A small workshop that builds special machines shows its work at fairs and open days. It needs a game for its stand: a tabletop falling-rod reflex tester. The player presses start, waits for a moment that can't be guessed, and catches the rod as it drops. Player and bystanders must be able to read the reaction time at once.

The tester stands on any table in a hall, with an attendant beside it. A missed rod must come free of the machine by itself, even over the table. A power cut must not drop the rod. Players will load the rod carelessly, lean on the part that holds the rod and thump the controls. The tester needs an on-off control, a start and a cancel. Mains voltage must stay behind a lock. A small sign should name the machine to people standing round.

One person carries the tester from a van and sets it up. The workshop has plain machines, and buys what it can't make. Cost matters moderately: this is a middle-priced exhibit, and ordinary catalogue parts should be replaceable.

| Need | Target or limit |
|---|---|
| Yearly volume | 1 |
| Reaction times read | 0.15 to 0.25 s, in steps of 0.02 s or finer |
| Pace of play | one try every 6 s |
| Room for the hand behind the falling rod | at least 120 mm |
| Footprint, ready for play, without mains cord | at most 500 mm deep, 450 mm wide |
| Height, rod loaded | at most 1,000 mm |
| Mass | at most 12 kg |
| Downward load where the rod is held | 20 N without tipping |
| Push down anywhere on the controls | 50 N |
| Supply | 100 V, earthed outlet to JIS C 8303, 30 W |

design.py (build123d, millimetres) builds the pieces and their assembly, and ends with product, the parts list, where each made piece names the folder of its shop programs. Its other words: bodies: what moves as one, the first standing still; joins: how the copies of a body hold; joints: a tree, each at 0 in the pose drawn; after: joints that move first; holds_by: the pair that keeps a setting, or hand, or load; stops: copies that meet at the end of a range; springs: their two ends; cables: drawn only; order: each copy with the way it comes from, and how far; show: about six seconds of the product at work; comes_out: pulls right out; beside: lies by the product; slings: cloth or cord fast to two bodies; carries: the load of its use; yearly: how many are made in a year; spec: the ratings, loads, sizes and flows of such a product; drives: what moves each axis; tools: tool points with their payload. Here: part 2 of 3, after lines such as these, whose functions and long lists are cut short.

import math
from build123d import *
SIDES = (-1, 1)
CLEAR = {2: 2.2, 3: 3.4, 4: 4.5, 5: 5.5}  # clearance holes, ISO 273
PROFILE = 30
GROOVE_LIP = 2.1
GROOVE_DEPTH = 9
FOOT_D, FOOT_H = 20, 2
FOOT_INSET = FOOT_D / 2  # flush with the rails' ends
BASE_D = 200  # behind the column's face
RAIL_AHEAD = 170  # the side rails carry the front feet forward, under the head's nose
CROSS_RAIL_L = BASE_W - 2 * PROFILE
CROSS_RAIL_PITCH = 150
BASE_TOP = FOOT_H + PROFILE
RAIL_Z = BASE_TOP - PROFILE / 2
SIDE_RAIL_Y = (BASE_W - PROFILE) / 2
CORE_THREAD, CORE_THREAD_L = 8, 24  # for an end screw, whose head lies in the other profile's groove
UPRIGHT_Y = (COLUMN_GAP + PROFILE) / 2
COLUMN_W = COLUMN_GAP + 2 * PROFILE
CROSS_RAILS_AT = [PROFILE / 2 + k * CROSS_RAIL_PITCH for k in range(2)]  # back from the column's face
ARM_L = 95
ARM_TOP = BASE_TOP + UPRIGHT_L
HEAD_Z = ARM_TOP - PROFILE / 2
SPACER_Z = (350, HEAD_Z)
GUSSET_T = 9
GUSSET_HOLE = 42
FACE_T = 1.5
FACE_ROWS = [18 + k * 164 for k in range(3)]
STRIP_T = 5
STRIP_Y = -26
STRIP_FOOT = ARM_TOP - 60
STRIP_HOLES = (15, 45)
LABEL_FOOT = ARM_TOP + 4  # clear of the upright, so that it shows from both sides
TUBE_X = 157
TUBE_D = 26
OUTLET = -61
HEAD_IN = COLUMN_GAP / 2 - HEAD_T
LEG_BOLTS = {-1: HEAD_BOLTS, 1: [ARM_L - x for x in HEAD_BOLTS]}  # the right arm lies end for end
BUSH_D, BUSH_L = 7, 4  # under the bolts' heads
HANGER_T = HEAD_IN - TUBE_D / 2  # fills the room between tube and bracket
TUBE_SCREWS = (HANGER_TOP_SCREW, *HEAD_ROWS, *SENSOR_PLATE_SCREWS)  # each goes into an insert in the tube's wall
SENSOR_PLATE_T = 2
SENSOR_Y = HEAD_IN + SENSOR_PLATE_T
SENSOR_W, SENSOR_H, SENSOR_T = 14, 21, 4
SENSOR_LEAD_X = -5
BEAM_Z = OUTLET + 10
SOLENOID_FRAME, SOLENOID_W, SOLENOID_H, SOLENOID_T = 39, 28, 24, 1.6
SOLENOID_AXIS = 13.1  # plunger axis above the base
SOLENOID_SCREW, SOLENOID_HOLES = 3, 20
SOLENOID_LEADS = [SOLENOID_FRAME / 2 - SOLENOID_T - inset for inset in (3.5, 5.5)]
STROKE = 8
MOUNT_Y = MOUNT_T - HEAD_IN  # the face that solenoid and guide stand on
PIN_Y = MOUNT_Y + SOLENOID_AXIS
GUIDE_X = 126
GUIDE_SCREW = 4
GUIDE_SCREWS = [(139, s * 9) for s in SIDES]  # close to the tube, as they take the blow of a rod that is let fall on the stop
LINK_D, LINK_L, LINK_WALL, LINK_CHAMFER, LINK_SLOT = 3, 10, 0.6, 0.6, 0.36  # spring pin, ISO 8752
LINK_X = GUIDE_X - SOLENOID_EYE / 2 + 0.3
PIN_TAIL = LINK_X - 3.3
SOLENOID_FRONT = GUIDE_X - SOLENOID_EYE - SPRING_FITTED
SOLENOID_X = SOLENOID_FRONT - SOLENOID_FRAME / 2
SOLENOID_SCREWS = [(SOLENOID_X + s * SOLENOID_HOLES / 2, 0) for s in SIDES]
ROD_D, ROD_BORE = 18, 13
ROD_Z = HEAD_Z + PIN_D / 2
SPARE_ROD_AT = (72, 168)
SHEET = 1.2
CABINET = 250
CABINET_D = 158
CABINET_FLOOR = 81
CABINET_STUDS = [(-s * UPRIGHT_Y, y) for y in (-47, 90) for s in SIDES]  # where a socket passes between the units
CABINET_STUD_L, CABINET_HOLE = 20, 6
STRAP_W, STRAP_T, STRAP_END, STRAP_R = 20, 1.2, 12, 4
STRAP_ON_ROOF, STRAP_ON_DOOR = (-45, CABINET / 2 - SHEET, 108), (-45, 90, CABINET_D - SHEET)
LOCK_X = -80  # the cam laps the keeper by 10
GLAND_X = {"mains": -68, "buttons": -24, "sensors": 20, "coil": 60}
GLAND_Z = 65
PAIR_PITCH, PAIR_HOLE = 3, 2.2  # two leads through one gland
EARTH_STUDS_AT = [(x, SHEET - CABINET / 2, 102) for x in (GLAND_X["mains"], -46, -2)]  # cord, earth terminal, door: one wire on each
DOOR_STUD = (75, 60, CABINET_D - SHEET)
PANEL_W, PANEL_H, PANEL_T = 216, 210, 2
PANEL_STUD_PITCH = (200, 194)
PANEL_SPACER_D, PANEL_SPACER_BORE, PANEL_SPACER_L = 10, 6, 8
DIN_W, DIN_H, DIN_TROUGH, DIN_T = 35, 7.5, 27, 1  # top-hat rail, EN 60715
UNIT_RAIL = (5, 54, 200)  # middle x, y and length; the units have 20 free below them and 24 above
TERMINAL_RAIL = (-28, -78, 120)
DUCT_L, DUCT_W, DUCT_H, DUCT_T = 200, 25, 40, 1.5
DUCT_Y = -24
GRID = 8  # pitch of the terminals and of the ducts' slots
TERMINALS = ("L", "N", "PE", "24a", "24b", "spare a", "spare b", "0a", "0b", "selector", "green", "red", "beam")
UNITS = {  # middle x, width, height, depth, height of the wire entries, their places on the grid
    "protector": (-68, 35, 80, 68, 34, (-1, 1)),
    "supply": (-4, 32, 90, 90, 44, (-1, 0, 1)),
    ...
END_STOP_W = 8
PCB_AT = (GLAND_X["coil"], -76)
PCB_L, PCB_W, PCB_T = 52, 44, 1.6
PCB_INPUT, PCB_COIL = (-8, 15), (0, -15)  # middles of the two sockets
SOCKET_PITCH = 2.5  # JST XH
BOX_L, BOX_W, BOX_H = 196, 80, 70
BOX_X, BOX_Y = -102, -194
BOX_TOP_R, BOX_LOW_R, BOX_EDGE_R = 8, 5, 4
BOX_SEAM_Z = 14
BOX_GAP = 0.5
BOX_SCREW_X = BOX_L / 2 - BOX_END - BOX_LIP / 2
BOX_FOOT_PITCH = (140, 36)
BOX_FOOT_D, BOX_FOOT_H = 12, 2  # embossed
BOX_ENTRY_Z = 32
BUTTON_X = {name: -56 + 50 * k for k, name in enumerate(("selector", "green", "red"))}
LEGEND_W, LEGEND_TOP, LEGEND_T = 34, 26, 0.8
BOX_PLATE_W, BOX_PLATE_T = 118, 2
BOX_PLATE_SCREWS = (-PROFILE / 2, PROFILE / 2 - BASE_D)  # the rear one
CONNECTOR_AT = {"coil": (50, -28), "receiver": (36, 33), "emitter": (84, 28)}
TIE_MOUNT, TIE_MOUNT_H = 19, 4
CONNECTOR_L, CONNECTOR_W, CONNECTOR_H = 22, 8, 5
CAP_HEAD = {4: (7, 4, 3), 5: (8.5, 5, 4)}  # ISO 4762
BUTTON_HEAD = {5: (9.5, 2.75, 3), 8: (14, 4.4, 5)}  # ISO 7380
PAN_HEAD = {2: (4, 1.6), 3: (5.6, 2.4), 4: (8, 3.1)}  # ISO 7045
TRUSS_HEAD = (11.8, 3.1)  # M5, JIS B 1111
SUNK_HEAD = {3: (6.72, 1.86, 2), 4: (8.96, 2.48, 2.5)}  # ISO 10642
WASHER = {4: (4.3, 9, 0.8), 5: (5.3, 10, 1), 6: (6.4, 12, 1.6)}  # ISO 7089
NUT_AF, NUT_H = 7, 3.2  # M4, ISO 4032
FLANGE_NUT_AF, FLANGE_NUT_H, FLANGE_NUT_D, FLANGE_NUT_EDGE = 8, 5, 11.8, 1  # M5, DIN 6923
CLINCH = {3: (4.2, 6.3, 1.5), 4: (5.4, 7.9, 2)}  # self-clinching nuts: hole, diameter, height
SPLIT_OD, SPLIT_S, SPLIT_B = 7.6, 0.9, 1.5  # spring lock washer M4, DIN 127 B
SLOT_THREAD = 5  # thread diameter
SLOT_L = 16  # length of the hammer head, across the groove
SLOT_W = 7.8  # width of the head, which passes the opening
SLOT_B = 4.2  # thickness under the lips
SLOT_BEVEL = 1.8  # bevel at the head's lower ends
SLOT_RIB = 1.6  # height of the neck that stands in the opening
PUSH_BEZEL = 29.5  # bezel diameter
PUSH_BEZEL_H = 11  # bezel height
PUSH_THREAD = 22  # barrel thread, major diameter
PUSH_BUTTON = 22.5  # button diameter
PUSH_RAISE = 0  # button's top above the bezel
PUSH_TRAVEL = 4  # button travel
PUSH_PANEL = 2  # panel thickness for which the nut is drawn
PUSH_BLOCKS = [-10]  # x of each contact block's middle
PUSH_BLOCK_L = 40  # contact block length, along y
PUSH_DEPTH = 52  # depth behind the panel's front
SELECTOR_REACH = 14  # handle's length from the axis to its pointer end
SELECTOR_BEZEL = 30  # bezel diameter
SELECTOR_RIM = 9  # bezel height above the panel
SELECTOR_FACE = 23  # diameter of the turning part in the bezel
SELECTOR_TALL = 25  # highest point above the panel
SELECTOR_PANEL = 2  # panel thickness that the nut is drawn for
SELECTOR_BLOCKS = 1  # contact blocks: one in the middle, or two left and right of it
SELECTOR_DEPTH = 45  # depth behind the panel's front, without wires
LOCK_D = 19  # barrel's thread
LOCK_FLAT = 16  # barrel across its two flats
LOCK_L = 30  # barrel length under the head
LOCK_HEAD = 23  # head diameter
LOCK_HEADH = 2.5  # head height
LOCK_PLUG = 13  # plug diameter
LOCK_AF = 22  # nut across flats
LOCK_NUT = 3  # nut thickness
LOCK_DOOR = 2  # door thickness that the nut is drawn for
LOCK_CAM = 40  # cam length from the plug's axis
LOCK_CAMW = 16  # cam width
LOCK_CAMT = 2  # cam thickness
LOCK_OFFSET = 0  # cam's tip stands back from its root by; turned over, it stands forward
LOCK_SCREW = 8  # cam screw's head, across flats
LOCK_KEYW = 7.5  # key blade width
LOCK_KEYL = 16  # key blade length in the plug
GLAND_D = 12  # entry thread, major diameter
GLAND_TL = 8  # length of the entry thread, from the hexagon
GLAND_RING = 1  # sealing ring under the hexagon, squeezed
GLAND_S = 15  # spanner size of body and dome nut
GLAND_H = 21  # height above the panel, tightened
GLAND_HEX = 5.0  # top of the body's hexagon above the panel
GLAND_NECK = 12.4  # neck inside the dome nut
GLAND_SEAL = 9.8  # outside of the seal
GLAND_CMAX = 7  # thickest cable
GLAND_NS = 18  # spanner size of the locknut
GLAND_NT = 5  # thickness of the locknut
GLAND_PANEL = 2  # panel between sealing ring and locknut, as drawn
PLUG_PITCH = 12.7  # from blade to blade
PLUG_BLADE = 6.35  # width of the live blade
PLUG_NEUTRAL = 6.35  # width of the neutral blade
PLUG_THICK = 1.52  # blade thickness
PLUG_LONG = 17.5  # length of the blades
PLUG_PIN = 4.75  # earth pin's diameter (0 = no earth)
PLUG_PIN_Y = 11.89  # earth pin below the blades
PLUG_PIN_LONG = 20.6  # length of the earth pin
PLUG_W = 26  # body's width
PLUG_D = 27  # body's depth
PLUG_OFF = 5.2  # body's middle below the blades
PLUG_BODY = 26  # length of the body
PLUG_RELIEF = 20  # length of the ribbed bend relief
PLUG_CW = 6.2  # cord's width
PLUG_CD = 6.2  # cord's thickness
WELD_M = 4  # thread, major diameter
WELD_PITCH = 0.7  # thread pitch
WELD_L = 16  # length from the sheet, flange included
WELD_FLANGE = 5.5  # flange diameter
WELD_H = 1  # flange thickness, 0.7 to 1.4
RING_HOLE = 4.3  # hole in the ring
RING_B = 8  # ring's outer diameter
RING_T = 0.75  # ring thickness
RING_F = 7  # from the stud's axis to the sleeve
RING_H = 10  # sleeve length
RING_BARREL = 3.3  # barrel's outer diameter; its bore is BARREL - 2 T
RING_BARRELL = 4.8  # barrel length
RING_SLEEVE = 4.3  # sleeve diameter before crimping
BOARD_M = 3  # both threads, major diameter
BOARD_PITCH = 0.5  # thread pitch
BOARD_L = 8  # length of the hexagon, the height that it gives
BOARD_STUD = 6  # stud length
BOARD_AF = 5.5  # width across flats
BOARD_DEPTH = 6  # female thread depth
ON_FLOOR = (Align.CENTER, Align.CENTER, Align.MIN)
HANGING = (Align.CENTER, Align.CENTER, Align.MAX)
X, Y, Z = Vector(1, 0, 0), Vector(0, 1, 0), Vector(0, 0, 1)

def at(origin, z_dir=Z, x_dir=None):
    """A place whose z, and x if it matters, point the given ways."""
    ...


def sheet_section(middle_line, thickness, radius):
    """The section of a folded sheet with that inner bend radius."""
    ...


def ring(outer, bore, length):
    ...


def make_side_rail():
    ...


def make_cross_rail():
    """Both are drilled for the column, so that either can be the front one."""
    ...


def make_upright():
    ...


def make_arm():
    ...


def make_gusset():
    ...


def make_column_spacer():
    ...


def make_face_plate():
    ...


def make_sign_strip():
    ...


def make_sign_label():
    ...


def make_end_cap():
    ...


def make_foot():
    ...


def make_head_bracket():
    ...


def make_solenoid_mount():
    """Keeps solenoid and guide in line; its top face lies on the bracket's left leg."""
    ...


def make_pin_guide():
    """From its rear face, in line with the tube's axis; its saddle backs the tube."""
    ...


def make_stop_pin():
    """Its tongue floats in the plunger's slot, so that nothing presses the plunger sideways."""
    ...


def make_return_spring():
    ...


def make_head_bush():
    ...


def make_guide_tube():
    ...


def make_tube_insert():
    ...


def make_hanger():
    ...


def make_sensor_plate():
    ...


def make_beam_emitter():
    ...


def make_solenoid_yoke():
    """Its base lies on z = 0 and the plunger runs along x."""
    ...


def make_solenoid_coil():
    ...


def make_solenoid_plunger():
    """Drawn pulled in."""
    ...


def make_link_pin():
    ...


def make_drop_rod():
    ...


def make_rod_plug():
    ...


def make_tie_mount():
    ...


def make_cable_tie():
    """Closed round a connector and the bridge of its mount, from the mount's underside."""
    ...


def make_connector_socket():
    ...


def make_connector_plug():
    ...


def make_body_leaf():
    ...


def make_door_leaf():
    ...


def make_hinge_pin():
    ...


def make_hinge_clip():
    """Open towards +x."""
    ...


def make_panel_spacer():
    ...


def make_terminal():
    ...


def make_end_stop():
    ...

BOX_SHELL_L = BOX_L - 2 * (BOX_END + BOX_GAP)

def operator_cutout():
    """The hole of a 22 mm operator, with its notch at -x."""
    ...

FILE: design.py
def cover_holes():
    cutout = operator_cutout()
    with BuildSketch() as holes:
        with Locations(*[(x, 0) for x in BUTTON_X.values()]):
            add(cutout)
        with GridLocations(2 * BOX_SCREW_X, 0, 2, 1):
            Circle(CLEAR[3] / 2)
    return holes.sketch


def make_box_cover():
    side, top, edge = (BOX_W - SHEET) / 2, BOX_H - SHEET / 2, BOX_SEAM_Z + BOX_GAP
    with BuildPart() as cover:
        extrude(Plane.YZ * sheet_section([(-side, edge), (-side, top), (side, top), (side, edge)], SHEET, BOX_TOP_R - SHEET), amount=BOX_SHELL_L / 2, both=True)
        extrude(Plane.XY.offset(BOX_H) * cover_holes(), amount=-SHEET, mode=Mode.SUBTRACT)
    return cover.part


def make_legend_plate():
    cutout = operator_cutout()
    with BuildPart() as plate:
        with BuildSketch() as outline:
            Circle(LEGEND_W / 2)
            Rectangle(LEGEND_TOP, LEGEND_W, align=(Align.MAX, Align.CENTER))
            fillet(outline.vertices().group_by(Axis.X)[0], 2)
            add(cutout, mode=Mode.SUBTRACT)
        extrude(amount=LEGEND_T)
    return plate.part


# ---------------------------------------------------------------- standard parts

def screw(d, length, head_d, head_h, key=None, domed=True):
    """A screw with a hexagon socket for that key, or else a cross recess."""
    r, tip = head_d / 2, 0.12 * d
    with BuildPart() as piece:
        with BuildSketch(Plane.XZ):
            with BuildLine():
                rim = (r, (0.3 if domed else 0.9) * head_h)
                crown = ((0.45 if domed else 0.9) * r, head_h)
                Polyline(crown, (0, head_h), (0, -length), (d / 2 - tip, -length), (d / 2, tip - length), (d / 2, 0), (r, 0), rim)
                RadiusArc(crown, rim, 0.8 * r)
            make_face()
        revolve(axis=Axis.Z)
        with BuildSketch(Plane.XY.offset(head_h)):
            if key:
                RegularPolygon(key / 2, 6, major_radius=False)
            else:
                Rectangle(d, 0.22 * d)
                Rectangle(0.22 * d, d)
        extrude(amount=-0.55 * head_h, mode=Mode.SUBTRACT)
    return piece.part


def make_cap_screw(d, length):
    return screw(d, length, *CAP_HEAD[d], domed=False)


def make_button_screw(d, length):
    return screw(d, length, *BUTTON_HEAD[d])


def make_pan_screw(d, length):
    return screw(d, length, *PAN_HEAD[d])


def make_truss_screw(length):
    return screw(5, length, *TRUSS_HEAD)


def make_sunk_screw(d, length):
    head_d, head_h, key = SUNK_HEAD[d]
    with BuildPart() as piece:
        Cylinder(d / 2, length, align=HANGING)
        chamfer(piece.edges().group_by(Axis.Z)[0], 0.1 * d)
        Cone(d / 2, head_d / 2, head_h, align=HANGING)
        with BuildSketch():
            RegularPolygon(key / 2, 6, major_radius=False)
        extrude(amount=-0.7 * head_h, mode=Mode.SUBTRACT)
    return piece.part


def make_washer(d):
    bore, outer, thickness = WASHER[d]
    return ring(outer, bore, thickness)


def make_split_washer():
    with BuildPart() as washer:
        Cylinder(SPLIT_OD / 2, SPLIT_S, align=ON_FLOOR)
        Cylinder(SPLIT_OD / 2 - SPLIT_B, 3 * SPLIT_S, mode=Mode.SUBTRACT)
        with Locations(Location((SPLIT_OD / 2, 0, SPLIT_S / 2), (30, 0, 0))):  # the slanting split
            Box(SPLIT_OD / 2, 0.12 * SPLIT_B + 0.1, 4 * SPLIT_S, mode=Mode.SUBTRACT)
    return washer.part


def make_nut():
    with BuildPart() as nut:
        add(hexagon(NUT_AF, 0, NUT_H))
        Hole(4 / 2)
    return nut.part


def make_flange_nut():
    with BuildPart() as nut:
        add(hexagon(FLANGE_NUT_AF, 0, FLANGE_NUT_H))
        Cylinder(FLANGE_NUT_D / 2, FLANGE_NUT_EDGE, align=ON_FLOOR)  # its teeth aren't drawn
        Hole(5 / 2)
    return nut.part


def make_cabinet_stud():
    """A set screw: its tip on the groove's floor locks its slot nut in place."""
    with BuildPart() as stud:
        Cylinder(SLOT_THREAD / 2, CABINET_STUD_L, align=HANGING)
        chamfer(stud.edges().group_by(Axis.Z)[0], 0.6)
        with BuildSketch():
            RegularPolygon(2.5 / 2, 6, major_radius=False)
        extrude(amount=-3, mode=Mode.SUBTRACT)
    return stud.part


def make_clinch_nut(d):
    shank, body, height = CLINCH[d]
    with BuildPart() as nut:
        Cylinder(body / 2, height, align=ON_FLOOR)
        Cylinder(shank / 2, 0.9, align=HANGING)
        Hole(d / 2)
    return nut.part


def make_slot_nut():
    with BuildPart() as nut:
        with BuildSketch(Plane.YZ):
            with BuildLine():
                Polyline((-SLOT_L / 2, 0), (-SLOT_L / 2, SLOT_BEVEL - SLOT_B), (SLOT_BEVEL - SLOT_L / 2, -SLOT_B), (SLOT_L / 2 - SLOT_BEVEL, -SLOT_B), (SLOT_L / 2, SLOT_BEVEL - SLOT_B), (SLOT_L / 2, 0), close=True)
            make_face()
        extrude(amount=SLOT_W / 2, both=True)
        with BuildSketch() as plan:
            Rectangle(SLOT_W, SLOT_L)
            fillet([v for v in plan.vertices() if v.X * v.Y > 0], SLOT_W * 0.45)  # two corners are round, so that it can turn one way
        extrude(amount=-SLOT_B, mode=Mode.INTERSECT)
        with BuildSketch() as neck:
            Rectangle(SLOT_W, SLOT_W)
            fillet([v for v in neck.vertices() if v.X * v.Y > 0], SLOT_W * 0.45)  # the neck's other corners stop it at a quarter turn
        extrude(amount=SLOT_RIB)
        Cylinder(SLOT_THREAD / 2, 4 * SLOT_B, mode=Mode.SUBTRACT)
    return nut.part


def make_push_barrel():
    with BuildPart() as barrel:
        with Locations((0, 0, PUSH_BEZEL_H / 2)):
            Cylinder(PUSH_BEZEL / 2, PUSH_BEZEL_H)
        chamfer(barrel.edges().sort_by(Axis.Z)[-1], 2.2)
        with Locations((0, 0, -9)):
            Cylinder(PUSH_THREAD / 2, 18)
        with Locations((0, 0, 1)):
            Cylinder(PUSH_BUTTON / 2 + 0.15, 20, align=(Align.CENTER, Align.CENTER, Align.MIN), mode=Mode.SUBTRACT)
        with Locations((0, PUSH_THREAD / 2, -0.8)):
            Box(3, 2.4, 1.6)  # key for the notch in the panel
    return barrel.part


def make_push_button():
    with BuildPart() as button:
        with Locations((0, 0, 1.2 + PUSH_TRAVEL)):
            Cylinder(PUSH_BUTTON / 2, PUSH_BEZEL_H + PUSH_RAISE - 1.2 - PUSH_TRAVEL, align=(Align.CENTER, Align.CENTER, Align.MIN))
        fillet(button.edges().sort_by(Axis.Z)[-1], 0.8)
    return button.part


def make_push_nut():
    with BuildPart() as nut:
        with BuildSketch(Plane.XY.offset(-PUSH_PANEL)):
            Circle(14)
            with PolarLocations(14, 12):
                Circle(1, mode=Mode.SUBTRACT)  # grips for the ring spanner
            Circle(PUSH_THREAD / 2 + 0.05, mode=Mode.SUBTRACT)
        extrude(amount=-5)
    return nut.part


def make_push_blocks():
    with BuildPart() as blocks:
        with BuildSketch(Plane.XY.offset(-14)):
            RectangleRounded(30, PUSH_BLOCK_L, 2)  # collar that clips on the barrel
        extrude(amount=-10)
        with Locations((0, 0, -14)):
            Cylinder(PUSH_THREAD / 2 + 0.05, 8, mode=Mode.SUBTRACT)
        with Locations(*[(x, 0, -12 - PUSH_DEPTH / 2) for x in PUSH_BLOCKS]):
            Box(9.6, PUSH_BLOCK_L - 2, PUSH_DEPTH - 24)
        with Locations(*[(x, s * (PUSH_BLOCK_L / 2 - 6), -PUSH_DEPTH) for x in PUSH_BLOCKS for s in (-1, 1)]):
            Cylinder(3.3, 8, mode=Mode.SUBTRACT)  # terminal screws
        with Locations(*[(x, s * (PUSH_BLOCK_L / 2 - 6), -PUSH_DEPTH + 3) for x in PUSH_BLOCKS for s in (-1, 1)]):
            Cylinder(2.8, 2.4)
            Box(6, 0.8, 1.2, align=(Align.CENTER, Align.CENTER, Align.MAX), mode=Mode.SUBTRACT)
    return blocks.part


def make_selector_head():
    with BuildPart() as head:
        with Locations((0, 0, SELECTOR_RIM / 2)):
            Cylinder(SELECTOR_BEZEL / 2, SELECTOR_RIM)
        chamfer(head.edges().group_by(Axis.Z)[-1], 1.5)
        with Locations((0, 0, -8)):
            Cylinder(11, 16)  # M22 barrel through the panel
        with Locations((0, 11.5, -0.4 * SELECTOR_PANEL)):
            Box(3, 2.4, 0.8 * SELECTOR_PANEL)  # lug that sits in the hole's notch
        with Locations((0, 0, SELECTOR_RIM / 2 + 1)):
            Cylinder(SELECTOR_FACE / 2 + 0.15, SELECTOR_RIM - 2, mode=Mode.SUBTRACT)  # pocket for the turning part
        with Locations((0, 0, -9)):
            Cylinder(8, 14, mode=Mode.SUBTRACT)
    return head.part


def make_selector_nut():
    with BuildPart() as nut:
        with Locations((0, 0, -SELECTOR_PANEL - 2.5)):
            Cylinder(14.3, 5)
            Cylinder(11, 5, mode=Mode.SUBTRACT)
            with PolarLocations(14.6, 12):
                Cylinder(1.2, 5, mode=Mode.SUBTRACT)  # grips for the ring spanner
    return nut.part


def make_selector_handle():
    with BuildPart() as handle:
        with Locations((0, 0, SELECTOR_RIM / 2 + 1.25)):
            Cylinder(SELECTOR_FACE / 2, SELECTOR_RIM - 1.5)
        with BuildSketch(Plane.XY.offset(SELECTOR_RIM + 0.3)):
            with Locations((0, (SELECTOR_REACH - 13) / 2)):
                RectangleRounded(8, SELECTOR_REACH + 13, 3.5)
        extrude(amount=SELECTOR_TALL - SELECTOR_RIM - 0.3, taper=3)
        fillet(handle.edges().group_by(Axis.Z)[-1], 0.8)
        with Locations((0, SELECTOR_REACH / 2 + 1, SELECTOR_TALL)):
            Box(1.6, SELECTOR_REACH - 5, 1, mode=Mode.SUBTRACT)  # pointer line
    return handle.part


def make_selector_contacts():
    deep = SELECTOR_DEPTH - 20
    with BuildPart() as block:
        with Locations((0, 0, -16)):
            Box(30, 34, 8)  # carrier, clamped on the barrel
        with Locations((0, 0, -14)):
            Cylinder(11.05, 4, mode=Mode.SUBTRACT)
        with Locations((0, 0, -20 - deep / 2)):
            with GridLocations(20, 1, SELECTOR_BLOCKS, 1):  # three places, 10 apart; of two blocks the middle stays free
                Box(9.8, 40, deep)
        with Locations((0, 0, -SELECTOR_DEPTH)):
            with GridLocations(20, 30, SELECTOR_BLOCKS, 2):
                Cylinder(3.3, 8, mode=Mode.SUBTRACT)
        with Locations((0, 0, -SELECTOR_DEPTH + 3)):
            with GridLocations(20, 30, SELECTOR_BLOCKS, 2):
                Cylinder(2.9, 2)  # terminal screws
                with Locations((0, 0, -1)):
                    Box(5, 0.8, 1.2, mode=Mode.SUBTRACT)
        with Locations((0, 0, -SELECTOR_DEPTH + 8)):
            with GridLocations(20, 40, SELECTOR_BLOCKS, 2):
                Box(5, 8, 4, mode=Mode.SUBTRACT)  # wire entries
    return block.part


def make_lock_barrel():
    with BuildPart() as barrel:
        Cylinder(LOCK_D / 2, LOCK_L, align=(Align.CENTER, Align.CENTER, Align.MAX))
        Box(LOCK_D, LOCK_FLAT, 2 * LOCK_L, mode=Mode.INTERSECT)
        Cylinder(LOCK_HEAD / 2, LOCK_HEADH, align=(Align.CENTER, Align.CENTER, Align.MIN))
        chamfer(barrel.edges().group_by(Axis.Z)[-1], 0.4 * LOCK_HEADH)
        Cylinder(LOCK_PLUG / 2 + 0.05, 3 * LOCK_L, mode=Mode.SUBTRACT)
    return barrel.part


def make_lock_plug():
    root = -LOCK_L - 0.2  # the cam's near side
    with BuildPart() as plug:
        with Locations((0, 0, LOCK_HEADH)):
            Cylinder(LOCK_PLUG / 2, LOCK_HEADH + LOCK_L + 0.2, align=(Align.CENTER, Align.CENTER, Align.MAX))
            Box(2.3, LOCK_KEYW + 0.3, 2 * LOCK_KEYL + 1, mode=Mode.SUBTRACT)  # keyway
        with BuildSketch(Plane.XY.offset(root - LOCK_CAMT)):
            Circle(LOCK_CAMW / 2)
            Rectangle(LOCK_CAMW / 2 + 4, LOCK_CAMW, align=(Align.MIN, Align.CENTER))
        extrude(amount=LOCK_CAMT)
        with Locations((LOCK_CAMW / 2 + 2, 0, root)):  # the step of an offset cam
            Box(LOCK_CAMT, LOCK_CAMW, LOCK_OFFSET + LOCK_CAMT, align=(Align.MIN, Align.CENTER, Align.MAX))
        with Locations((LOCK_CAMW / 2 + 2, 0, root - LOCK_OFFSET)):
            Box(LOCK_CAM - LOCK_CAMW / 2 - 2, LOCK_CAMW, LOCK_CAMT, align=(Align.MIN, Align.CENTER, Align.MAX))
        fillet(plug.edges().filter_by(Axis.Z).group_by(Axis.X)[-1], 3)
        with BuildSketch(Plane.XY.offset(root - 5.5)):
            RegularPolygon(LOCK_SCREW / 2, 6, major_radius=False)
        extrude(amount=5.5 - LOCK_CAMT)  # the cam's screw
    return plug.part


def make_lock_nut():
    with BuildPart() as nut:
        with BuildSketch(Plane.XY.offset(-LOCK_DOOR - LOCK_NUT)):
            RegularPolygon(LOCK_AF / 2, 6, major_radius=False)
            Circle(LOCK_D / 2 + 0.05, mode=Mode.SUBTRACT)
        extrude(amount=LOCK_NUT)
    return nut.part


def hexagon(s, z, h):
    with BuildPart() as blank:
        with Locations((0, 0, z)):
            Cylinder(0.578 * s, h, align=(Align.CENTER, Align.CENTER, Align.MIN))
        chamfer(blank.faces().sort_by(Axis.Z)[-1].edges(), 0.05 * s)
        with BuildSketch(Plane.XY.offset(z)):
            RegularPolygon(s / 2, 6, major_radius=False)
        extrude(amount=h, mode=Mode.INTERSECT)
    return blank.part


def make_gland_body():
    r, top, end = GLAND_D / 2, 0.66 * GLAND_H, GLAND_RING - GLAND_TL
    with BuildPart() as body:
        add(hexagon(GLAND_S, GLAND_RING, GLAND_HEX - GLAND_RING))
        with BuildSketch(Plane.XZ):  # entry thread below, neck for the dome nut above
            Polygon((0, end), (r - 0.7, end), (r, end + 0.7), (r, GLAND_RING + 0.5), (GLAND_NECK / 2, GLAND_RING + 0.5), (GLAND_NECK / 2, top), (0, top), align=None)
        revolve(axis=Axis.Z)
        with BuildSketch(Plane.XZ):  # cable bore, and the pocket of the seal
            Polygon((0, -GLAND_TL - 1), (GLAND_CMAX / 2 + 0.4, -GLAND_TL - 1), (GLAND_CMAX / 2 + 0.4, GLAND_HEX), (GLAND_SEAL / 2, GLAND_HEX), (GLAND_SEAL / 2, top + 1), (0, top + 1), align=None)
        revolve(axis=Axis.Z, mode=Mode.SUBTRACT)
    return body.part


def make_gland_seal():
    with BuildPart() as seal:
        with BuildSketch(Plane.XZ):
            Polygon((GLAND_CMAX / 2, GLAND_HEX), (GLAND_SEAL / 2 - 0.05, GLAND_HEX), (GLAND_SEAL / 2 - 0.05, 0.7 * GLAND_H), (GLAND_CMAX / 2 + 0.6, 0.93 * GLAND_H), (GLAND_CMAX / 2, 0.93 * GLAND_H), align=None)
        revolve(axis=Axis.Z)
        with BuildSketch():  # the sealing ring under the hexagon
            Circle(GLAND_S / 2)
            Circle(GLAND_D / 2 + 0.1, mode=Mode.SUBTRACT)
        extrude(amount=GLAND_RING)
    return seal.part


def make_gland_insert():
    with BuildPart() as insert:
        with Locations((0, 0, GLAND_HEX)):
            Cylinder(GLAND_CMAX / 2 + 0.02, 0.93 * GLAND_H - GLAND_HEX, align=ON_FLOOR)
        with GridLocations(PAIR_PITCH, 0, 2, 1):
            Hole(PAIR_HOLE / 2, GLAND_H)
    return insert.part


def make_gland_dome_nut():
    low, mouth = GLAND_HEX + 1, GLAND_CMAX / 2 + 0.7
    with BuildPart() as nut:
        add(hexagon(GLAND_S, low, 0.64 * GLAND_H - low))
        with BuildSketch(Plane.XZ):  # the rounded dome
            with BuildLine():
                Polyline((0, low), (0.48 * GLAND_S, low), (0.48 * GLAND_S, 0.7 * GLAND_H))
                RadiusArc((0.48 * GLAND_S, 0.7 * GLAND_H), (mouth + 0.5, GLAND_H), -0.42 * GLAND_S)
                Polyline((mouth + 0.5, GLAND_H), (0, GLAND_H), (0, low))
            make_face()
        revolve(axis=Axis.Z)
        with BuildSketch(Plane.XZ):  # thread, then the cone that squeezes the seal
            Polygon((0, low - 1), (GLAND_NECK / 2 + 0.05, low - 1), (GLAND_NECK / 2 + 0.05, 0.67 * GLAND_H), (GLAND_SEAL / 2, 0.7 * GLAND_H + 0.1), (mouth, 0.93 * GLAND_H), (mouth, GLAND_H + 1), (0, GLAND_H + 1), align=None)
        revolve(axis=Axis.Z, mode=Mode.SUBTRACT)
    return nut.part


def make_gland_locknut():
    with BuildPart() as nut:
        add(hexagon(GLAND_NS, GLAND_PANEL, GLAND_NT), rotation=(180, 0, 0))
        Cylinder(GLAND_D / 2 + 0.05, 4 * GLAND_H, mode=Mode.SUBTRACT)
    return nut.part


def make_plug_body():
    with BuildPart() as body:
        with BuildSketch():
            with Locations((0, -PLUG_OFF)):
                RectangleRounded(PLUG_W, PLUG_D, min(PLUG_W, PLUG_D) * 0.3)
        extrude(amount=5)
        with BuildSketch(Plane.XY.offset(5)):
            with Locations((0, -PLUG_OFF)):
                RectangleRounded(PLUG_W, PLUG_D, min(PLUG_W, PLUG_D) * 0.3)
        with BuildSketch(Plane.XY.offset(PLUG_BODY)):
            with Locations((0, -PLUG_OFF)):
                RectangleRounded(PLUG_CW + 7, PLUG_CD + 5, (PLUG_CD + 5) * 0.4)
        loft()  # the grip narrows towards the cord
        for k in range(5):
            with BuildSketch(Plane.XY.offset(PLUG_BODY + (k + 0.4) * PLUG_RELIEF / 5)):
                with Locations((0, -PLUG_OFF)):
                    RectangleRounded(PLUG_CW + 5 - 0.6 * k, PLUG_CD + 4 - 0.5 * k, (PLUG_CD + 4 - 0.5 * k) * 0.45)
            extrude(amount=PLUG_RELIEF / 5 * 0.6)  # ribs of the bend relief
        for wide, high in ((2, PLUG_BODY + PLUG_RELIEF), (0, PLUG_BODY + PLUG_RELIEF + 40)):
            with BuildSketch(Plane.XY.offset(PLUG_BODY - 1)):
                with Locations((0, -PLUG_OFF)):
                    RectangleRounded(PLUG_CW + wide, PLUG_CD + wide, (PLUG_CD + wide) * 0.49)
            extrude(amount=high - PLUG_BODY + 1)
    return body.part


def make_plug_contacts():
    with BuildPart() as contacts:
        for x, wide in ((-PLUG_PITCH / 2, PLUG_NEUTRAL), (PLUG_PITCH / 2, PLUG_BLADE)):
            with BuildSketch(Plane.YZ.offset(x)):
                with Locations((0, -PLUG_LONG / 2)):
                    Rectangle(wide, PLUG_LONG)
                with Locations((0, -11.7)):
                    Circle(1.6, mode=Mode.SUBTRACT)
            extrude(amount=PLUG_THICK / 2, both=True)
        tips = contacts.faces().group_by(Axis.Z)[0].edges()
        chamfer(tips, 0.5)
        if PLUG_PIN:
            with Locations((0, -PLUG_PIN_Y, -PLUG_PIN_LONG / 2)):
                Cylinder(PLUG_PIN / 2, PLUG_PIN_LONG)
            fillet(contacts.faces().sort_by(Axis.Z)[0].edges(), PLUG_PIN * 0.4)  # round nose
    return contacts.part


def make_weld_stud():
    up = (Align.CENTER, Align.CENTER, Align.MIN)
    with BuildPart() as stud:
        Cylinder(WELD_FLANGE / 2, WELD_H, align=up)
        chamfer(stud.edges().group_by(Axis.Z)[-1], 0.25 * WELD_H)
        Cylinder(WELD_M / 2 - 0.33 * WELD_PITCH, 2, align=up)  # plain neck, where the rolled thread runs out
        with Locations((0, 0, 2)):
            Cylinder(WELD_M / 2, WELD_L - 2, align=up)  # the thread, at its major diameter
        chamfer(stud.edges().group_by(Axis.Z)[-1], 0.6 * WELD_PITCH)
    return stud.part


def make_ring_terminal():
    with BuildPart() as terminal:
        with BuildSketch():
            Circle(RING_B / 2)
            with Locations((RING_F / 2 - 0.1, 0)):
                Rectangle(RING_F - 0.2, 0.85 * RING_BARREL)  # the neck, which runs into the barrel
            Circle(RING_HOLE / 2, mode=Mode.SUBTRACT)
        extrude(amount=RING_T)
        with BuildSketch(Plane.YZ.offset(RING_F - 0.8)):
            with Locations((0, RING_BARREL / 2)):
                Circle(RING_BARREL / 2)
                Circle(RING_BARREL / 2 - RING_T, mode=Mode.SUBTRACT)
        extrude(amount=RING_BARRELL)
    return terminal.part


def make_ring_sleeve():
    with BuildPart() as sleeve:
        with BuildSketch(Plane.YZ.offset(RING_F)):
            with Locations((0, RING_BARREL / 2)):
                Circle(RING_SLEEVE / 2)
                Circle(RING_BARREL / 2 + 0.03, mode=Mode.SUBTRACT)
        extrude(amount=RING_H)
        fillet(sleeve.edges().filter_by(GeomType.CIRCLE).group_by(Axis.X)[-1].sort_by(SortBy.RADIUS)[-1], 0.2)
    return sleeve.part


def make_board_standoff():
    up, down = (Align.CENTER, Align.CENTER, Align.MIN), (Align.CENTER, Align.CENTER, Align.MAX)
    with BuildPart() as standoff:
        Cylinder(0.59 * BOARD_AF, BOARD_L, align=up)
        chamfer(standoff.edges().filter_by(GeomType.CIRCLE), 0.08 * BOARD_AF)  # turned ends, which cut the hexagon's corners
        with BuildSketch():
            RegularPolygon(BOARD_AF / 2, 6, major_radius=False, rotation=30)
        extrude(amount=BOARD_L, mode=Mode.INTERSECT)
        with Locations((0, 0, BOARD_L)):
            Cylinder(BOARD_M / 2, BOARD_DEPTH, align=down, mode=Mode.SUBTRACT)  # female thread, at its major diameter
        Cylinder(BOARD_M / 2 - 0.65 * BOARD_PITCH, 1.5 * BOARD_PITCH, align=down)  # undercut
        with Locations((0, 0, -1.5 * BOARD_PITCH)):
            Cylinder(BOARD_M / 2, BOARD_STUD - 1.5 * BOARD_PITCH, align=down)  # stud
        chamfer(standoff.edges().group_by(Axis.Z)[0], 0.6 * BOARD_PITCH)
    return standoff.part


# ---------------------------------------------------------------- places

HEAD = Pos(0, 0, HEAD_Z)
CAB = at((-PROFILE, 0, CABINET_FLOOR + CABINET / 2), -X, -Y)
PANEL = CAB * Pos(0, 0, SHEET + PANEL_SPACER_L + PANEL_T)
LOCK = CAB * at((LOCK_X, 0, CABINET_D), Z, -X)
BOX = Pos(BOX_X, BOX_Y, BASE_TOP + BOX_PLATE_T + BOX_FOOT_H)
OPERATOR = {name: BOX * at((x, 0, BOX_H + LEGEND_T), Z, Y) for name, x in BUTTON_X.items()}
RODS = [at((TUBE_X, 0, ROD_Z), Z, X), at((*SPARE_ROD_AT, ROD_D / 2), -X, Z)]  # the one in the tube
MAINS_PLUG = at((-350, PLUG_OFF - GLAND_X["mains"], PLUG_W / 2), X, -Z)
FITTINGS = [Pos(x, y, ARM_TOP) for x, y in CONNECTOR_AT.values()]
GLANDS = [*[CAB * at((x, -CABINET / 2, GLAND_Z), -Y, X) for x in GLAND_X.values()], BOX * at((-BOX_L / 2, 0, BOX_ENTRY_Z), -X, Y)]
PANEL_STUDS = [CAB * Pos(s * PANEL_STUD_PITCH[0] / 2, t * PANEL_STUD_PITCH[1] / 2, SHEET) for s in SIDES for t in SIDES]
EARTH_STUDS = [*[CAB * at(place, Y, way) for place, way in zip(EARTH_STUDS_AT, (-X, -Z, X))], CAB * at(DOOR_STUD, -Z, -Y)]
STRAP_STUDS = [CAB * at(STRAP_ON_ROOF, -Y, X), CAB * at(STRAP_ON_DOOR, -Z, X)]
EARTH_SEATS = [stud * Pos(0, 0, WASHER[6][2]) for stud in EARTH_STUDS]  # a wide washer lies on bare sheet round the weld flange, and a close one on it
EARTH_RINGS = [seat * Pos(0, 0, WASHER[4][2]) for seat in EARTH_SEATS]
STUD_SEATS = [*[stud * Pos(0, 0, PANEL_SPACER_L + PANEL_T) for stud in PANEL_STUDS], *[place * Pos(0, 0, RING_T) for place in EARTH_RINGS],
              *[stud * Pos(0, 0, WELD_H + STRAP_T) for stud in STRAP_STUDS]]
SOLENOID_SEAT = HEAD * at((SOLENOID_X, MOUNT_Y, 0), Y, X)
SPACER_SEATS = [at((-PROFILE / 2, s * (COLUMN_W / 2 - GROOVE_DEPTH), z), s * Y) for s in SIDES for z in SPACER_Z]
BOLT_SEATS = [HEAD * at((x, s * (COLUMN_W / 2 - GROOVE_DEPTH), 0), s * Y) for s in SIDES for x in LEG_BOLTS[s]]
TERMINAL_X = {name: UNITS["terminal"][0] + k * GRID for k, name in enumerate(TERMINALS)}
END_STOPS = [*[(UNITS[name][0] + s * (UNITS[name][1] + END_STOP_W) / 2, UNIT_RAIL[1]) for ends in (("protector", "protector"), ("supply", "supply"), ("controller", "relay")) for s, name in zip(SIDES, ends)],
             *[(TERMINAL_X[name] + s * (GRID + END_STOP_W) / 2, TERMINAL_RAIL[1]) for s, name in zip(SIDES, ("L", "beam"))]]
BOX_FEET = [BOX * Pos(s * BOX_FOOT_PITCH[0] / 2, t * BOX_FOOT_PITCH[1] / 2, -BOX_FOOT_H) for s in SIDES for t in SIDES]
BOX_NUT_SEATS = [foot * at((0, 0, -BOX_PLATE_T), -Z) for foot in BOX_FEET]

# Each butt joint of base and column has an end screw, 57 from its gusset's screw, so that it can't turn; z points into the groove
BUTT_JOINTS = [*[at((-x, s * CROSS_RAIL_L / 2, RAIL_Z), s * Y) for x in CROSS_RAILS_AT for s in SIDES], *[at((-PROFILE / 2, s * UPRIGHT_Y, BASE_TOP), -Z) for s in SIDES]]

# Each gusset: its corner and the ways of its two legs
GUSSETS = [at(corner, first.cross(second), first) for corner, first, second in (
    *[((-PROFILE, s * CROSS_RAIL_L / 2, RAIL_Z), -s * Y, -X) for s in SIDES],
    *[((-CROSS_RAIL_PITCH, s * CROSS_RAIL_L / 2, RAIL_Z), -s * Y, X) for s in SIDES],
    *[((-PROFILE / 2, s * COLUMN_W / 2, BASE_TOP), s * Y, Z) for s in SIDES],
    *[((FACE_T, s * UPRIGHT_Y, ARM_TOP - PROFILE), -Z, X) for s in SIDES])]

# Fixings in the grooves: z out of the profile's face, x along the groove
GUSSET_FIXINGS = [gusset * leg for gusset in GUSSETS for leg in (at((GUSSET_HOLE, 0, 0), Y, X), at((0, GUSSET_HOLE, 0), X, Y))]
FACE_FIXINGS = [at((0, s * UPRIGHT_Y, BASE_TOP + row), X, Z) for row in FACE_ROWS for s in SIDES]
CABINET_FIXINGS = [CAB * at((x, y, 0), Z, Y) for x, y in CABINET_STUDS]
PLATE_FIXINGS = [at((x, -SIDE_RAIL_Y, BASE_TOP), Z, X) for x in BOX_PLATE_SCREWS]
STRIP_FIXINGS = [at((-PROFILE, -UPRIGHT_Y, STRIP_FOOT + z), -X, Z) for z in STRIP_HOLES]
WASHER_SEATS = [place * Pos(0, 0, grip) for fixings, grip in ((GUSSET_FIXINGS, GUSSET_T), (STRIP_FIXINGS, STRIP_T)) for place in fixings]
WASHER_T = WASHER[5][2]
THROUGH_FACE = (13, 15)  # these gusset fixings clamp the face plate too
PLAIN_FIXINGS = [n for n in range(1, len(GUSSET_FIXINGS) + 1) if n not in THROUGH_FACE]
GUSSET_NUTS = [place * Pos(0, 0, -FACE_T if n in THROUGH_FACE else 0) for n, place in enumerate(GUSSET_FIXINGS, 1)]


# ---------------------------------------------------------------- wiring

CORE = 1.4  # signal wire, 0.3 mm2, insulated for 300 V as it shares the duct with mains
MAINS_CORE = 2  # 0.75 mm2
LEAD = 2.2  # sensor cable
COIL_LEAD = 2
CONTROL_CABLE = 6
UNDER_CABINET = 39  # height at which the cables run in to the glands
CHANNEL_X = -4.5  # the head's leads drop between the face plate and the column spacers
LOOM_Y = 109  # the wires of the units' upper entries run above them
EARTH_RISER, SIGNAL_RISER = -44, 20  # and come down to the duct on either side of the supply
CONNECTOR_Z = ARM_TOP + TIE_MOUNT_H + CONNECTOR_H / 2


def point(place, *xyz):
    return (place * Pos(*xyz)).position


def cable(d, colour, corners, radius=None, on_door=0):
    """A cable along these corners, each rounded; its last on_door points ride on the door."""
    corners = [Vector(corner) for corner in corners]
    legs = [b - a for a, b in zip(corners, corners[1:])]
    backs = [0, *[(radius or 3.4 * d) * math.tan(math.radians(a.get_angle(b)) / 2) for a, b in zip(legs, legs[1:])], 0]
    fits = [min(1, (leg.length - 0.1) / max(a + b, 0.1)) for leg, a, b in zip(legs, backs, backs[1:])]
    way = [(corners[0], legs[0])]
    for k in range(1, len(legs)):
        back = backs[k] * min(fits[k - 1], fits[k])
        if back > 0.05:
            way += [(corners[k] - legs[k - 1].normalized() * back, legs[k - 1]), (corners[k] + legs[k].normalized() * back, legs[k])]
    way.append((corners[-1], legs[-1]))
    return {"d": d, "finish": f"{colour} plastic",
            "through": [["door" if k >= len(way) - on_door else "frame", [round(v, 2) for v in p], [round(v, 3) for v in leg.normalized()]] for k, (p, leg) in enumerate(way)]}


def clamp(name, place, side):
    """The floor of a wire entry on the mounting plate; side 1 is the upper row."""
    x, _, height, _, entry, _ = UNITS[name]
    if name == "terminal":
        return TERMINAL_X[place], TERMINAL_RAIL[1] + side * (height / 2 - 3), entry
    return x + place * GRID, UNIT_RAIL[1] + side * (height / 2 - 3), entry


def to_duct(entry, lane):
    """The corners from an entry to a slot in the duct's wall."""
    x, y, z = entry
    wall, level, high = DUCT_W / 2, 24 + lane, 44 + lane
    if y < DUCT_Y:
        return [entry, (x, DUCT_Y - wall, z)]
    if y < UNIT_RAIL[1]:
        way = [entry, (x, y - 9, z)]
    else:
        riser = EARTH_RISER if x < SIGNAL_RISER else SIGNAL_RISER
        way = [entry, (x, LOOM_Y, z), (riser, LOOM_Y, high), (riser, UNIT_RAIL[1] - DIN_W, high)]
    return [*way, (way[-1][0], DUCT_Y + wall + 4, level), (way[-1][0], DUCT_Y + wall, level)]


def ducted(start, end, lane):
    """The corners of a wire between two entries, by way of the duct."""
    (*out, (x0, y0, z0)), (*back, (x1, y1, z1)) = to_duct(start, lane), to_duct(end, lane)
    slant = (y1 - y0) / 4 if abs(x1 - x0) <= GRID else 0  # to the next slot it crosses aslant
    middle = DUCT_Y + (0 if slant else lane / 2)
    return [point(PANEL, *p) for p in (*out, (x0, middle - slant, z0), (x1, middle + slant, z1), *back[::-1])]


def looped(start, end, rise):
    """The corners of a wire between two upper entries, bowed towards the door by rise."""
    (x0, _, z0), (x1, _, z1) = start, end
    return [point(PANEL, *p) for p in (start, (x0, LOOM_Y, z0), ((x0 + x1) / 2, LOOM_Y, z1 + rise), (x1, LOOM_Y, z1), end)]


def board_pin(socket, place):
    return PCB_AT[0] + socket[0] + place * SOCKET_PITCH, PCB_AT[1] + socket[1], BOARD_L + PCB_T


def to_board(start, place, lane):
    """From an entry through the duct and down into a pin of the board's input socket."""
    x, y, z = board_pin(PCB_INPUT, place)
    high = 30 + 2 * place
    return [*ducted(start, (x - place * SOCKET_PITCH, DUCT_Y - DUCT_W / 2 - 3, high), lane), point(PANEL, x, y, high), point(PANEL, x, y, z)]


def gland_point(name, rise, across=0):
    """On a floor gland's axis, so far above the cabinet's underside."""
    return point(CAB, GLAND_X[name] + across, rise - CABINET / 2, GLAND_Z)

def under_gland(name, across=0, height=UNDER_CABINET):
    return gland_point(name, height - CABINET_FLOOR, across)


def field_core(name, terminal, across=0):
    """A core from the end of its sheath in a gland to the lower entry of a terminal."""
    x, y, z = clamp("terminal", terminal, -1)
    return [gland_point(name, GLAND_TL, across), gland_point(name, 18, across), point(PANEL, x, 18 - CABINET / 2, z), point(PANEL, x, y, z)]


def ring_way(k, reach):
    """Into the barrel of an earth ring from so far out."""
    return [point(EARTH_RINGS[k], x, 0, RING_BARREL / 2) for x in (reach, RING_F + 4)]


def connector_way(name, side, across=0, reach=8):
    """Out of a connector on the arm: side 1 is its plug, towards the head."""
    x, y = CONNECTOR_AT[name]
    return [(x + side * (CONNECTOR_L / 2 + out), y + across, CONNECTOR_Z) for out in (0, reach)]


def contact(name, side, reach=6):
    """Out of a contact block's terminal in the button box: side 1 is the front one."""
    half, y, depth = (16, 0, SELECTOR_DEPTH - 8) if name == "selector" else (PUSH_BLOCK_L / 2 - 1, PUSH_BLOCKS[0], PUSH_DEPTH - 7)
    return [point(OPERATOR[name], y, -side * out, -depth) for out in (half, PUSH_BLOCK_L / 2 - 1 + reach)]


def box_core(name, side, layer):
    """From the cable's end to a terminal in a service loop round the floor, so that the wired cover can lie upside down beside the box."""
    entry, turn = contact(name, side)
    sheath, out, low = GLAND_TL - BOX_L / 2, BOX_W / 2 - 10, 6 + 2 * layer
    rear, front = sheath + 6, -sheath - 6
    loop = [(sheath, 0, BOX_ENTRY_Z), (rear, 0, BOX_ENTRY_Z), (rear, -out, low), (front, -out, low), (front, out, low), (turn.X - BOX_X, out, low)]
    return [*[point(BOX, *p) for p in loop], turn, entry]


def head_cables():
    sensor_y, sensor_top = SENSOR_Y + SENSOR_T / 2, HEAD_Z + OUTLET + SENSOR_H
    lead_x = TUBE_X + SENSOR_LEAD_X
    out = []
    for s in SIDES:
        y = s * PAIR_PITCH / 2
        tail = (SOLENOID_X + SOLENOID_LEADS[s > 0], PIN_Y + y)
        pin = board_pin(PCB_COIL, -s / 2)
        out += [
            cable(COIL_LEAD, "white", [(*tail, HEAD_Z + SOLENOID_H - SOLENOID_AXIS - 0.5), (*tail, ARM_TOP + 4), (122, tail[1], ARM_TOP + 1.5), (133, y, ARM_TOP + 1.5), (131, y, ARM_TOP + 14), (101, y - 1, ARM_TOP + 16 + s), (80, y - 14, ARM_TOP + 4), *connector_way("coil", 1, y)[::-1]], 20),
            cable(COIL_LEAD, "white", [*connector_way("coil", -1, y), (18, y - 5, ARM_TOP + 4), (CHANNEL_X, y - 5, ARM_TOP - 4), (CHANNEL_X, y - 5, 52), (-45, y - 5, 52), under_gland("coil", -y, 50),
                                       gland_point("coil", 14, -y), point(PANEL, pin[0], pin[1], GLAND_Z - 11), point(PANEL, *pin)], 8)]
    out += [
        cable(LEAD, "black", [(lead_x, -sensor_y, sensor_top), (lead_x - 5, -sensor_y - 1, sensor_top + 6), (114, -14, sensor_top - 2), (122, 11.5, HEAD_Z - 18), (121, 11.5, ARM_TOP + 6), *connector_way("emitter", 1, reach=10)[::-1]]),
        cable(LEAD, "black", [(lead_x, sensor_y, sensor_top), (lead_x + 1, sensor_y + 4, sensor_top + 6), (171, 30, HEAD_Z - 20), (172, 38, HEAD_Z + 4), (162, 32, ARM_TOP + 5), (126, 30, ARM_TOP + 10), (98, 32, ARM_TOP + 14), (70, 33, ARM_TOP + 12), *connector_way("receiver", 1)[::-1]], 30)]
    for name, s, y, over in (("emitter", -1, 3, [(52, 22, ARM_TOP + 11), (36, 22, ARM_TOP + 14), (16, 3, ARM_TOP + 9)]), ("receiver", 1, 7, [(14, 7, ARM_TOP + 9)])):
        loop = [(-42 + 2 * s, y, 44), (-42 + 2 * s, -80 - 2 * s, 44), (-PROFILE - GLAND_Z, -80 - 2 * s, 42)]
        out.append(cable(LEAD, "black", [*connector_way(name, -1, reach=9), *over, (CHANNEL_X, y, ARM_TOP - 2), (CHANNEL_X, y, 44), *loop, under_gland("sensors", s * PAIR_PITCH / 2, 42), gland_point("sensors", GLAND_TL, s * PAIR_PITCH / 2)], 16))
    return out


def supply_cables():
    cord_end = point(MAINS_PLUG, 0, -PLUG_OFF, PLUG_BODY + PLUG_RELIEF + 40)
    below = under_gland("mains")
    earth_entry = clamp("terminal", "PE", -1)
    return [
        cable(PLUG_CW, "black", [cord_end, cord_end + 15 * X, (-200, below.Y, below.Z), below, gland_point("mains", GLAND_TL)]),
        cable(MAINS_CORE, "black", field_core("mains", "L")),
        cable(MAINS_CORE, "white", field_core("mains", "N")),
        cable(MAINS_CORE, "green", [gland_point("mains", GLAND_TL), gland_point("mains", 22), ring_way(0, 30)[0] + 18 * Z, *ring_way(0, 30)]),
        cable(MAINS_CORE, "green", [point(PANEL, *earth_entry), point(PANEL, earth_entry[0], 6 - CABINET / 2, earth_entry[2]), *ring_way(1, 50)]),
        cable(MAINS_CORE, "green", [*ring_way(2, 86)[::-1], point(CAB, 70, -60, 95), point(CAB, 45, -10, 115), *ring_way(3, 35)], 15, on_door=3)]


def box_cables():
    end = point(GLANDS[-1], 0, 0, -GLAND_TL)
    turn, below = end - 52 * X, under_gland("buttons")
    green, red = contact("green", -1), contact("red", -1)
    return [
        cable(CONTROL_CABLE, "black", [end, turn, (turn.X, -120, 12), (turn.X, below.Y, 12), (-200, below.Y, below.Z), below, gland_point("buttons", GLAND_TL)]),
        cable(CORE, "yellow", [*contact("selector", 1), *green[::-1]]),
        cable(CORE, "yellow", [*green, green[1] - 14 * Y, red[1] - 14 * Y, *red[::-1]]),
        *[cable(CORE, colour, box_core(name, side, k)) for k, (name, side, colour) in enumerate((("selector", -1, "brown"), ("selector", 1, "yellow"), ("green", 1, "white"), ("red", 1, "red")))],
        *[cable(CORE, colour, field_core("buttons", name)) for name, colour in (("24a", "brown"), ("selector", "yellow"), ("green", "white"), ("red", "red"))]]


def panel_cables():
    top = {name: clamp("terminal", name, 1) for name in TERMINALS}
    wires = [
        (MAINS_CORE, "black", top["L"], clamp("protector", -1, -1)),
        (MAINS_CORE, "white", top["N"], clamp("protector", 1, -1)),
        (MAINS_CORE, "green", top["PE"], clamp("supply", 1, 1)),
        (CORE, "brown", clamp("supply", -1, -1), top["24a"]),
        (CORE, "brown", clamp("supply", -1, -1), top["24b"]),
        (CORE, "blue", clamp("supply", 0, -1), top["0a"]),
        (CORE, "blue", clamp("supply", 1, -1), top["0b"]),
        (CORE, "brown", top["24a"], clamp("controller", -2, -1)),
        (CORE, "blue", top["0a"], clamp("controller", -1, -1)),
        (CORE, "brown", clamp("controller", -2, -1), clamp("controller", 1, -1)),  # outputs' common
        (CORE, "blue", clamp("controller", -1, -1), clamp("controller", -2, 1)),  # inputs' common
        *[(CORE, "yellow", top[name], clamp("controller", place, 1)) for place, name in enumerate(("selector", "green", "red", "beam"), -1)],
        (CORE, "brown", top["24b"], clamp("relay", -0.5, 1)),  # relay contact
        (CORE, "red", top["red"], clamp("relay", -0.5, -1)),  # relay coil, plus
        (CORE, "blue", top["0b"], clamp("relay", 0.5, -1))]
    board = [("brown", clamp("relay", 0.5, 1)), ("yellow", clamp("controller", 2, -1)), ("blue", clamp("relay", 0.5, -1))]
    sensors = [("brown", "24b", -1), ("blue", "0a", -1), ("brown", "24b", 1), ("blue", "0b", 1), ("black", "beam", 1)]
    return [*[cable(d, colour, ducted(start, end, 2 * (k % 7 - 3))) for k, (d, colour, start, end) in enumerate(wires)],
            cable(MAINS_CORE, "black", looped(clamp("protector", -1, 1), clamp("supply", 0, 1), 14)),
            cable(MAINS_CORE, "white", looped(clamp("protector", 1, 1), clamp("supply", -1, 1), -10)),
            *[cable(CORE, colour, to_board(start, place, 3 * place + 3)) for place, (colour, start) in enumerate(board, -1)],
            *[cable(CORE, colour, field_core("sensors", name, s * PAIR_PITCH / 2)) for colour, name, s in sensors]]


# ---------------------------------------------------------------- words for the product

def copies(name, *numbers):
    return [f"{name}-{n}" for group in numbers for n in (group if isinstance(group, range) else [group])]


def first(name, count):
    return copies(name, range(1, count + 1))


def put(names, way=None, travel=30, **more):
    return {"put": [names] if isinstance(names, str) else names, **({"from": list(way), "travel": travel} if way else {}), **more}


def group(name, *steps):
    return {"group": name, "steps": list(steps)}


def bolt_gussets(way, *numbers):
    screws = [f"Long gusset screw-{THROUGH_FACE.index(n) + 1}" if n in THROUGH_FACE else f"Gusset screw-{PLAIN_FIXINGS.index(n) + 1}" for n in numbers]
    return put(copies("Washer M5", *numbers), way, 10), put(screws, way, 22)


def nut_studs(way, travel, *numbers):
    return [put(copies(name, *numbers), way, travel) for name in ("Washer M4", "Lock washer", "Nut M4")]


def fit_gland(n, way):
    return put([f"Gland {part}-{n}" for part in ("body", "seal", "dome nut")], way, 15), put(f"Gland locknut-{n}", -way, 20)


def made(folder, material, finish, **more):
    return {"folder": folder, "material": material, "finish": finish, **more}


def bought(name, material, finish, grams, **more):
    return {"bought": name, "material": material, "finish": finish, "grams": grams, **more}


def thread(male, d, pitch, start, end):
    return {"male": male, "d": d, "pitch": pitch, "from": [0, 0, start], "to": [0, 0, end]}


def push_button(name, contacts, colour):
    unit = f"industrial push button 22 mm, momentary, flush, 1 {contacts}"
    return {f"{name} barrel": bought(unit, "pa66", "black plastic", 12, threads=[thread(True, PUSH_THREAD, 1.5, -1, -14)]),
            f"{name} button": bought(unit, "pc", colour, 2.5),
            f"{name} nut": bought(unit, "pa66", "grey plastic", 3, threads=[thread(False, PUSH_THREAD, 1.5, -2, -7)]),
            f"{name} contacts": bought(unit, "pa66", "grey plastic", 19)}


if __name__ == "__main__":
    side_rail, cross_rail, upright, arm, gusset = make_side_rail(), make_cross_rail(), make_upright(), make_arm(), make_gusset()
    column_spacer, end_cap, foot, sign_label = make_column_spacer(), make_end_cap(), make_foot(), make_sign_label()
    hanger, sensor_plate, drop_rod, rod_plug = make_hanger(), make_sensor_plate(), make_drop_rod(), make_rod_plug()
    tie_mount, cable_tie, connector_socket, connector_plug = make_tie_mount(), make_cable_tie(), make_connector_socket(), make_connector_plug()
    body_leaf, door_leaf, hinge_pin, panel_spacer = make_body_leaf(), make_door_leaf(), make_hinge_pin(), make_panel_spacer()
    terminal, end_stop, cabinet_stud, flange_nut = make_terminal(), make_end_stop(), make_cabinet_stud(), make_flange_nut()
    gland_body, gland_seal, gland_dome_nut, gland_locknut = make_gland_body(), make_gland_seal(), make_gland_dome_nut(), make_gland_locknut()
    weld_stud, ring_terminal, ring_sleeve, board_standoff = make_weld_stud(), make_ring_terminal(), make_ring_sleeve(), make_board_standoff()
    hinge_clip, split_washer, washer_6, legend_plate = make_hinge_clip(), make_split_washer(), make_washer(6), make_legend_plate()
    slot_nut, nut, washer_4, washer_5, head_bush, gland_insert = make_slot_nut(), make_nut(), make_washer(4), make_washer(5), make_head_bush(), make_gland_insert()
    clinch_nut_3, clinch_nut_4, tube_insert = make_clinch_nut(3), make_clinch_nut(4), make_tube_insert()
    gusset_screw, long_gusset_screw, plate_screw, through_screw = make_cap_screw(5, 16), make_cap_screw(5, 20), make_cap_screw(5, 10), make_cap_screw(4, 30)
    face_screw, end_screw, strip_screw, solenoid_screw, guide_screw = make_truss_screw(8), make_button_screw(CORE_THREAD, 20), make_button_screw(5, 12), make_sunk_screw(SOLENOID_SCREW, 6), make_sunk_screw(GUIDE_SCREW, 12)
    sensor_screw, short_screw, head_screw, long_screw, middle_screw = make_pan_screw(2, 6), make_pan_screw(3, 4), make_pan_screw(3, 5), make_pan_screw(3, 8), make_pan_screw(3, 6)
    panel_screw, box_screw, spacer_screw = make_pan_screw(4, 6), make_pan_screw(4, 10), make_cap_screw(4, 35)
    assembly = Compound(children=[
        *[at((RAIL_AHEAD, s * SIDE_RAIL_Y, RAIL_Z), -X, Y) * side_rail for s in SIDES],  # Side rail
        *[at((-x, -CROSS_RAIL_L / 2, RAIL_Z), Y, Z) * cross_rail for x in CROSS_RAILS_AT],  # Cross rail
        *[at((-PROFILE / 2, s * UPRIGHT_Y, BASE_TOP), Z, Y) * upright for s in SIDES],  # Upright
        at((0, -UPRIGHT_Y, HEAD_Z), X, Y) * arm,  # Arm-1
        at((ARM_L, UPRIGHT_Y, HEAD_Z), -X, Y) * arm,  # Arm-2
        *[place * gusset for place in GUSSETS],  # Gusset
        *[place * Pos(0, 0, GROOVE_LIP) * end_screw for place in BUTT_JOINTS],  # End screw
        *[at((-PROFILE / 2, 0, z), Y) * column_spacer for z in SPACER_Z],  # Column spacer
        *[place * Pos(0, 0, BUSH_L) * spacer_screw for place in SPACER_SEATS],  # Screw M4x35
        at((0, 0, BASE_TOP), X, Y) * make_face_plate(),  # Face plate-1
        at((-PROFILE - STRIP_T, STRIP_Y, STRIP_FOOT), X, Y) * make_sign_strip(),  # Sign strip-1
        *[at((x, STRIP_Y, LABEL_FOOT), s * X, s * Y) * sign_label for s, x in zip(SIDES, (-PROFILE - STRIP_T, -PROFILE))],  # Sign label
        *[at((RAIL_AHEAD, s * SIDE_RAIL_Y, RAIL_Z), X, Y) * end_cap for s in SIDES],  # End cap
        *[at((-BASE_D, s * SIDE_RAIL_Y, RAIL_Z), -X, Y) * end_cap for s in SIDES],  # End cap
        *[Pos(x, s * SIDE_RAIL_Y, FOOT_H) * foot for s in SIDES for x in (RAIL_AHEAD - FOOT_INSET, FOOT_INSET - BASE_D)],  # Foot
        *[place * Pos(0, 0, -GROOVE_LIP) * slot_nut for place in GUSSET_NUTS + FACE_FIXINGS + CABINET_FIXINGS + PLATE_FIXINGS + STRIP_FIXINGS],  # Slot nut
        *[place * washer_5 for place in WASHER_SEATS],  # Washer M5
        *[WASHER_SEATS[n - 1] * Pos(0, 0, WASHER_T) * gusset_screw for n in PLAIN_FIXINGS],  # Gusset screw
        *[WASHER_SEATS[n - 1] * Pos(0, 0, WASHER_T) * long_gusset_screw for n in THROUGH_FACE],  # Long gusset screw
        *[place * Pos(0, 0, FACE_T) * face_screw for place in FACE_FIXINGS],  # Face screw
        *[place * Pos(0, 0, CABINET_STUD_L - GROOVE_DEPTH) * cabinet_stud for place in CABINET_FIXINGS],  # Cabinet stud
        *[place * Pos(0, 0, SHEET) * flange_nut for place in CABINET_FIXINGS],  # Flange nut
        *[place * Pos(0, 0, STRIP_T + WASHER_T) * strip_screw for place in STRIP_FIXINGS],  # Strip screw
        *[place * Pos(0, 0, BOX_PLATE_T) * plate_screw for place in PLATE_FIXINGS],  # Plate screw

        HEAD * make_head_bracket(),  # Head bracket-1
        *[place * head_bush for place in BOLT_SEATS + SPACER_SEATS],  # Head bush
        *[place * Pos(0, 0, BUSH_L) * through_screw for place in BOLT_SEATS],  # Screw M4x30
        HEAD * at((0, MOUNT_Y, 0), -Y, X) * make_solenoid_mount(),  # Solenoid mount-1
        SOLENOID_SEAT * make_solenoid_yoke(),  # Solenoid yoke-1
        SOLENOID_SEAT * make_solenoid_coil(),  # Solenoid coil-1
        SOLENOID_SEAT * Pos(STROKE, 0, 0) * make_solenoid_plunger(),  # Solenoid plunger-1
        *[HEAD * at((x, -HEAD_IN, z), -Y) * solenoid_screw for x, z in SOLENOID_SCREWS],  # Solenoid screw
        HEAD * at((SOLENOID_FRONT, PIN_Y, 0), X) * make_return_spring(),  # Return spring-1
        HEAD * at((PIN_TAIL, PIN_Y, 0), X, Z) * make_stop_pin(),  # Stop pin-1
        HEAD * Pos(LINK_X, PIN_Y, LINK_L / 2) * make_link_pin(),  # Link pin-1
        HEAD * Pos(GUIDE_X, 0, 0) * make_pin_guide(),  # Pin guide-1
        *[HEAD * at((x, -HEAD_IN, z), -Y) * guide_screw for x, z in GUIDE_SCREWS],  # Guide screw
        HEAD * Pos(TUBE_X, 0, 0) * make_guide_tube(),  # Guide tube-1
        *[HEAD * at((TUBE_X, s * (HEAD_IN - HANGER_T / 2), 0), -Y, X) * hanger for s in SIDES],  # Hanger
        *[HEAD * at((TUBE_X, s * TUBE_D / 2, z), s * Y) * tube_insert for s in SIDES for z in TUBE_SCREWS],  # Tube insert
        *[HEAD * at((TUBE_X, s * (HEAD_IN + SENSOR_PLATE_T / 2), 0), -Y, X) * sensor_plate for s in SIDES],  # Sensor plate
        HEAD * Pos(TUBE_X, -SENSOR_Y, BEAM_Z) * make_beam_emitter(),  # Beam emitter-1
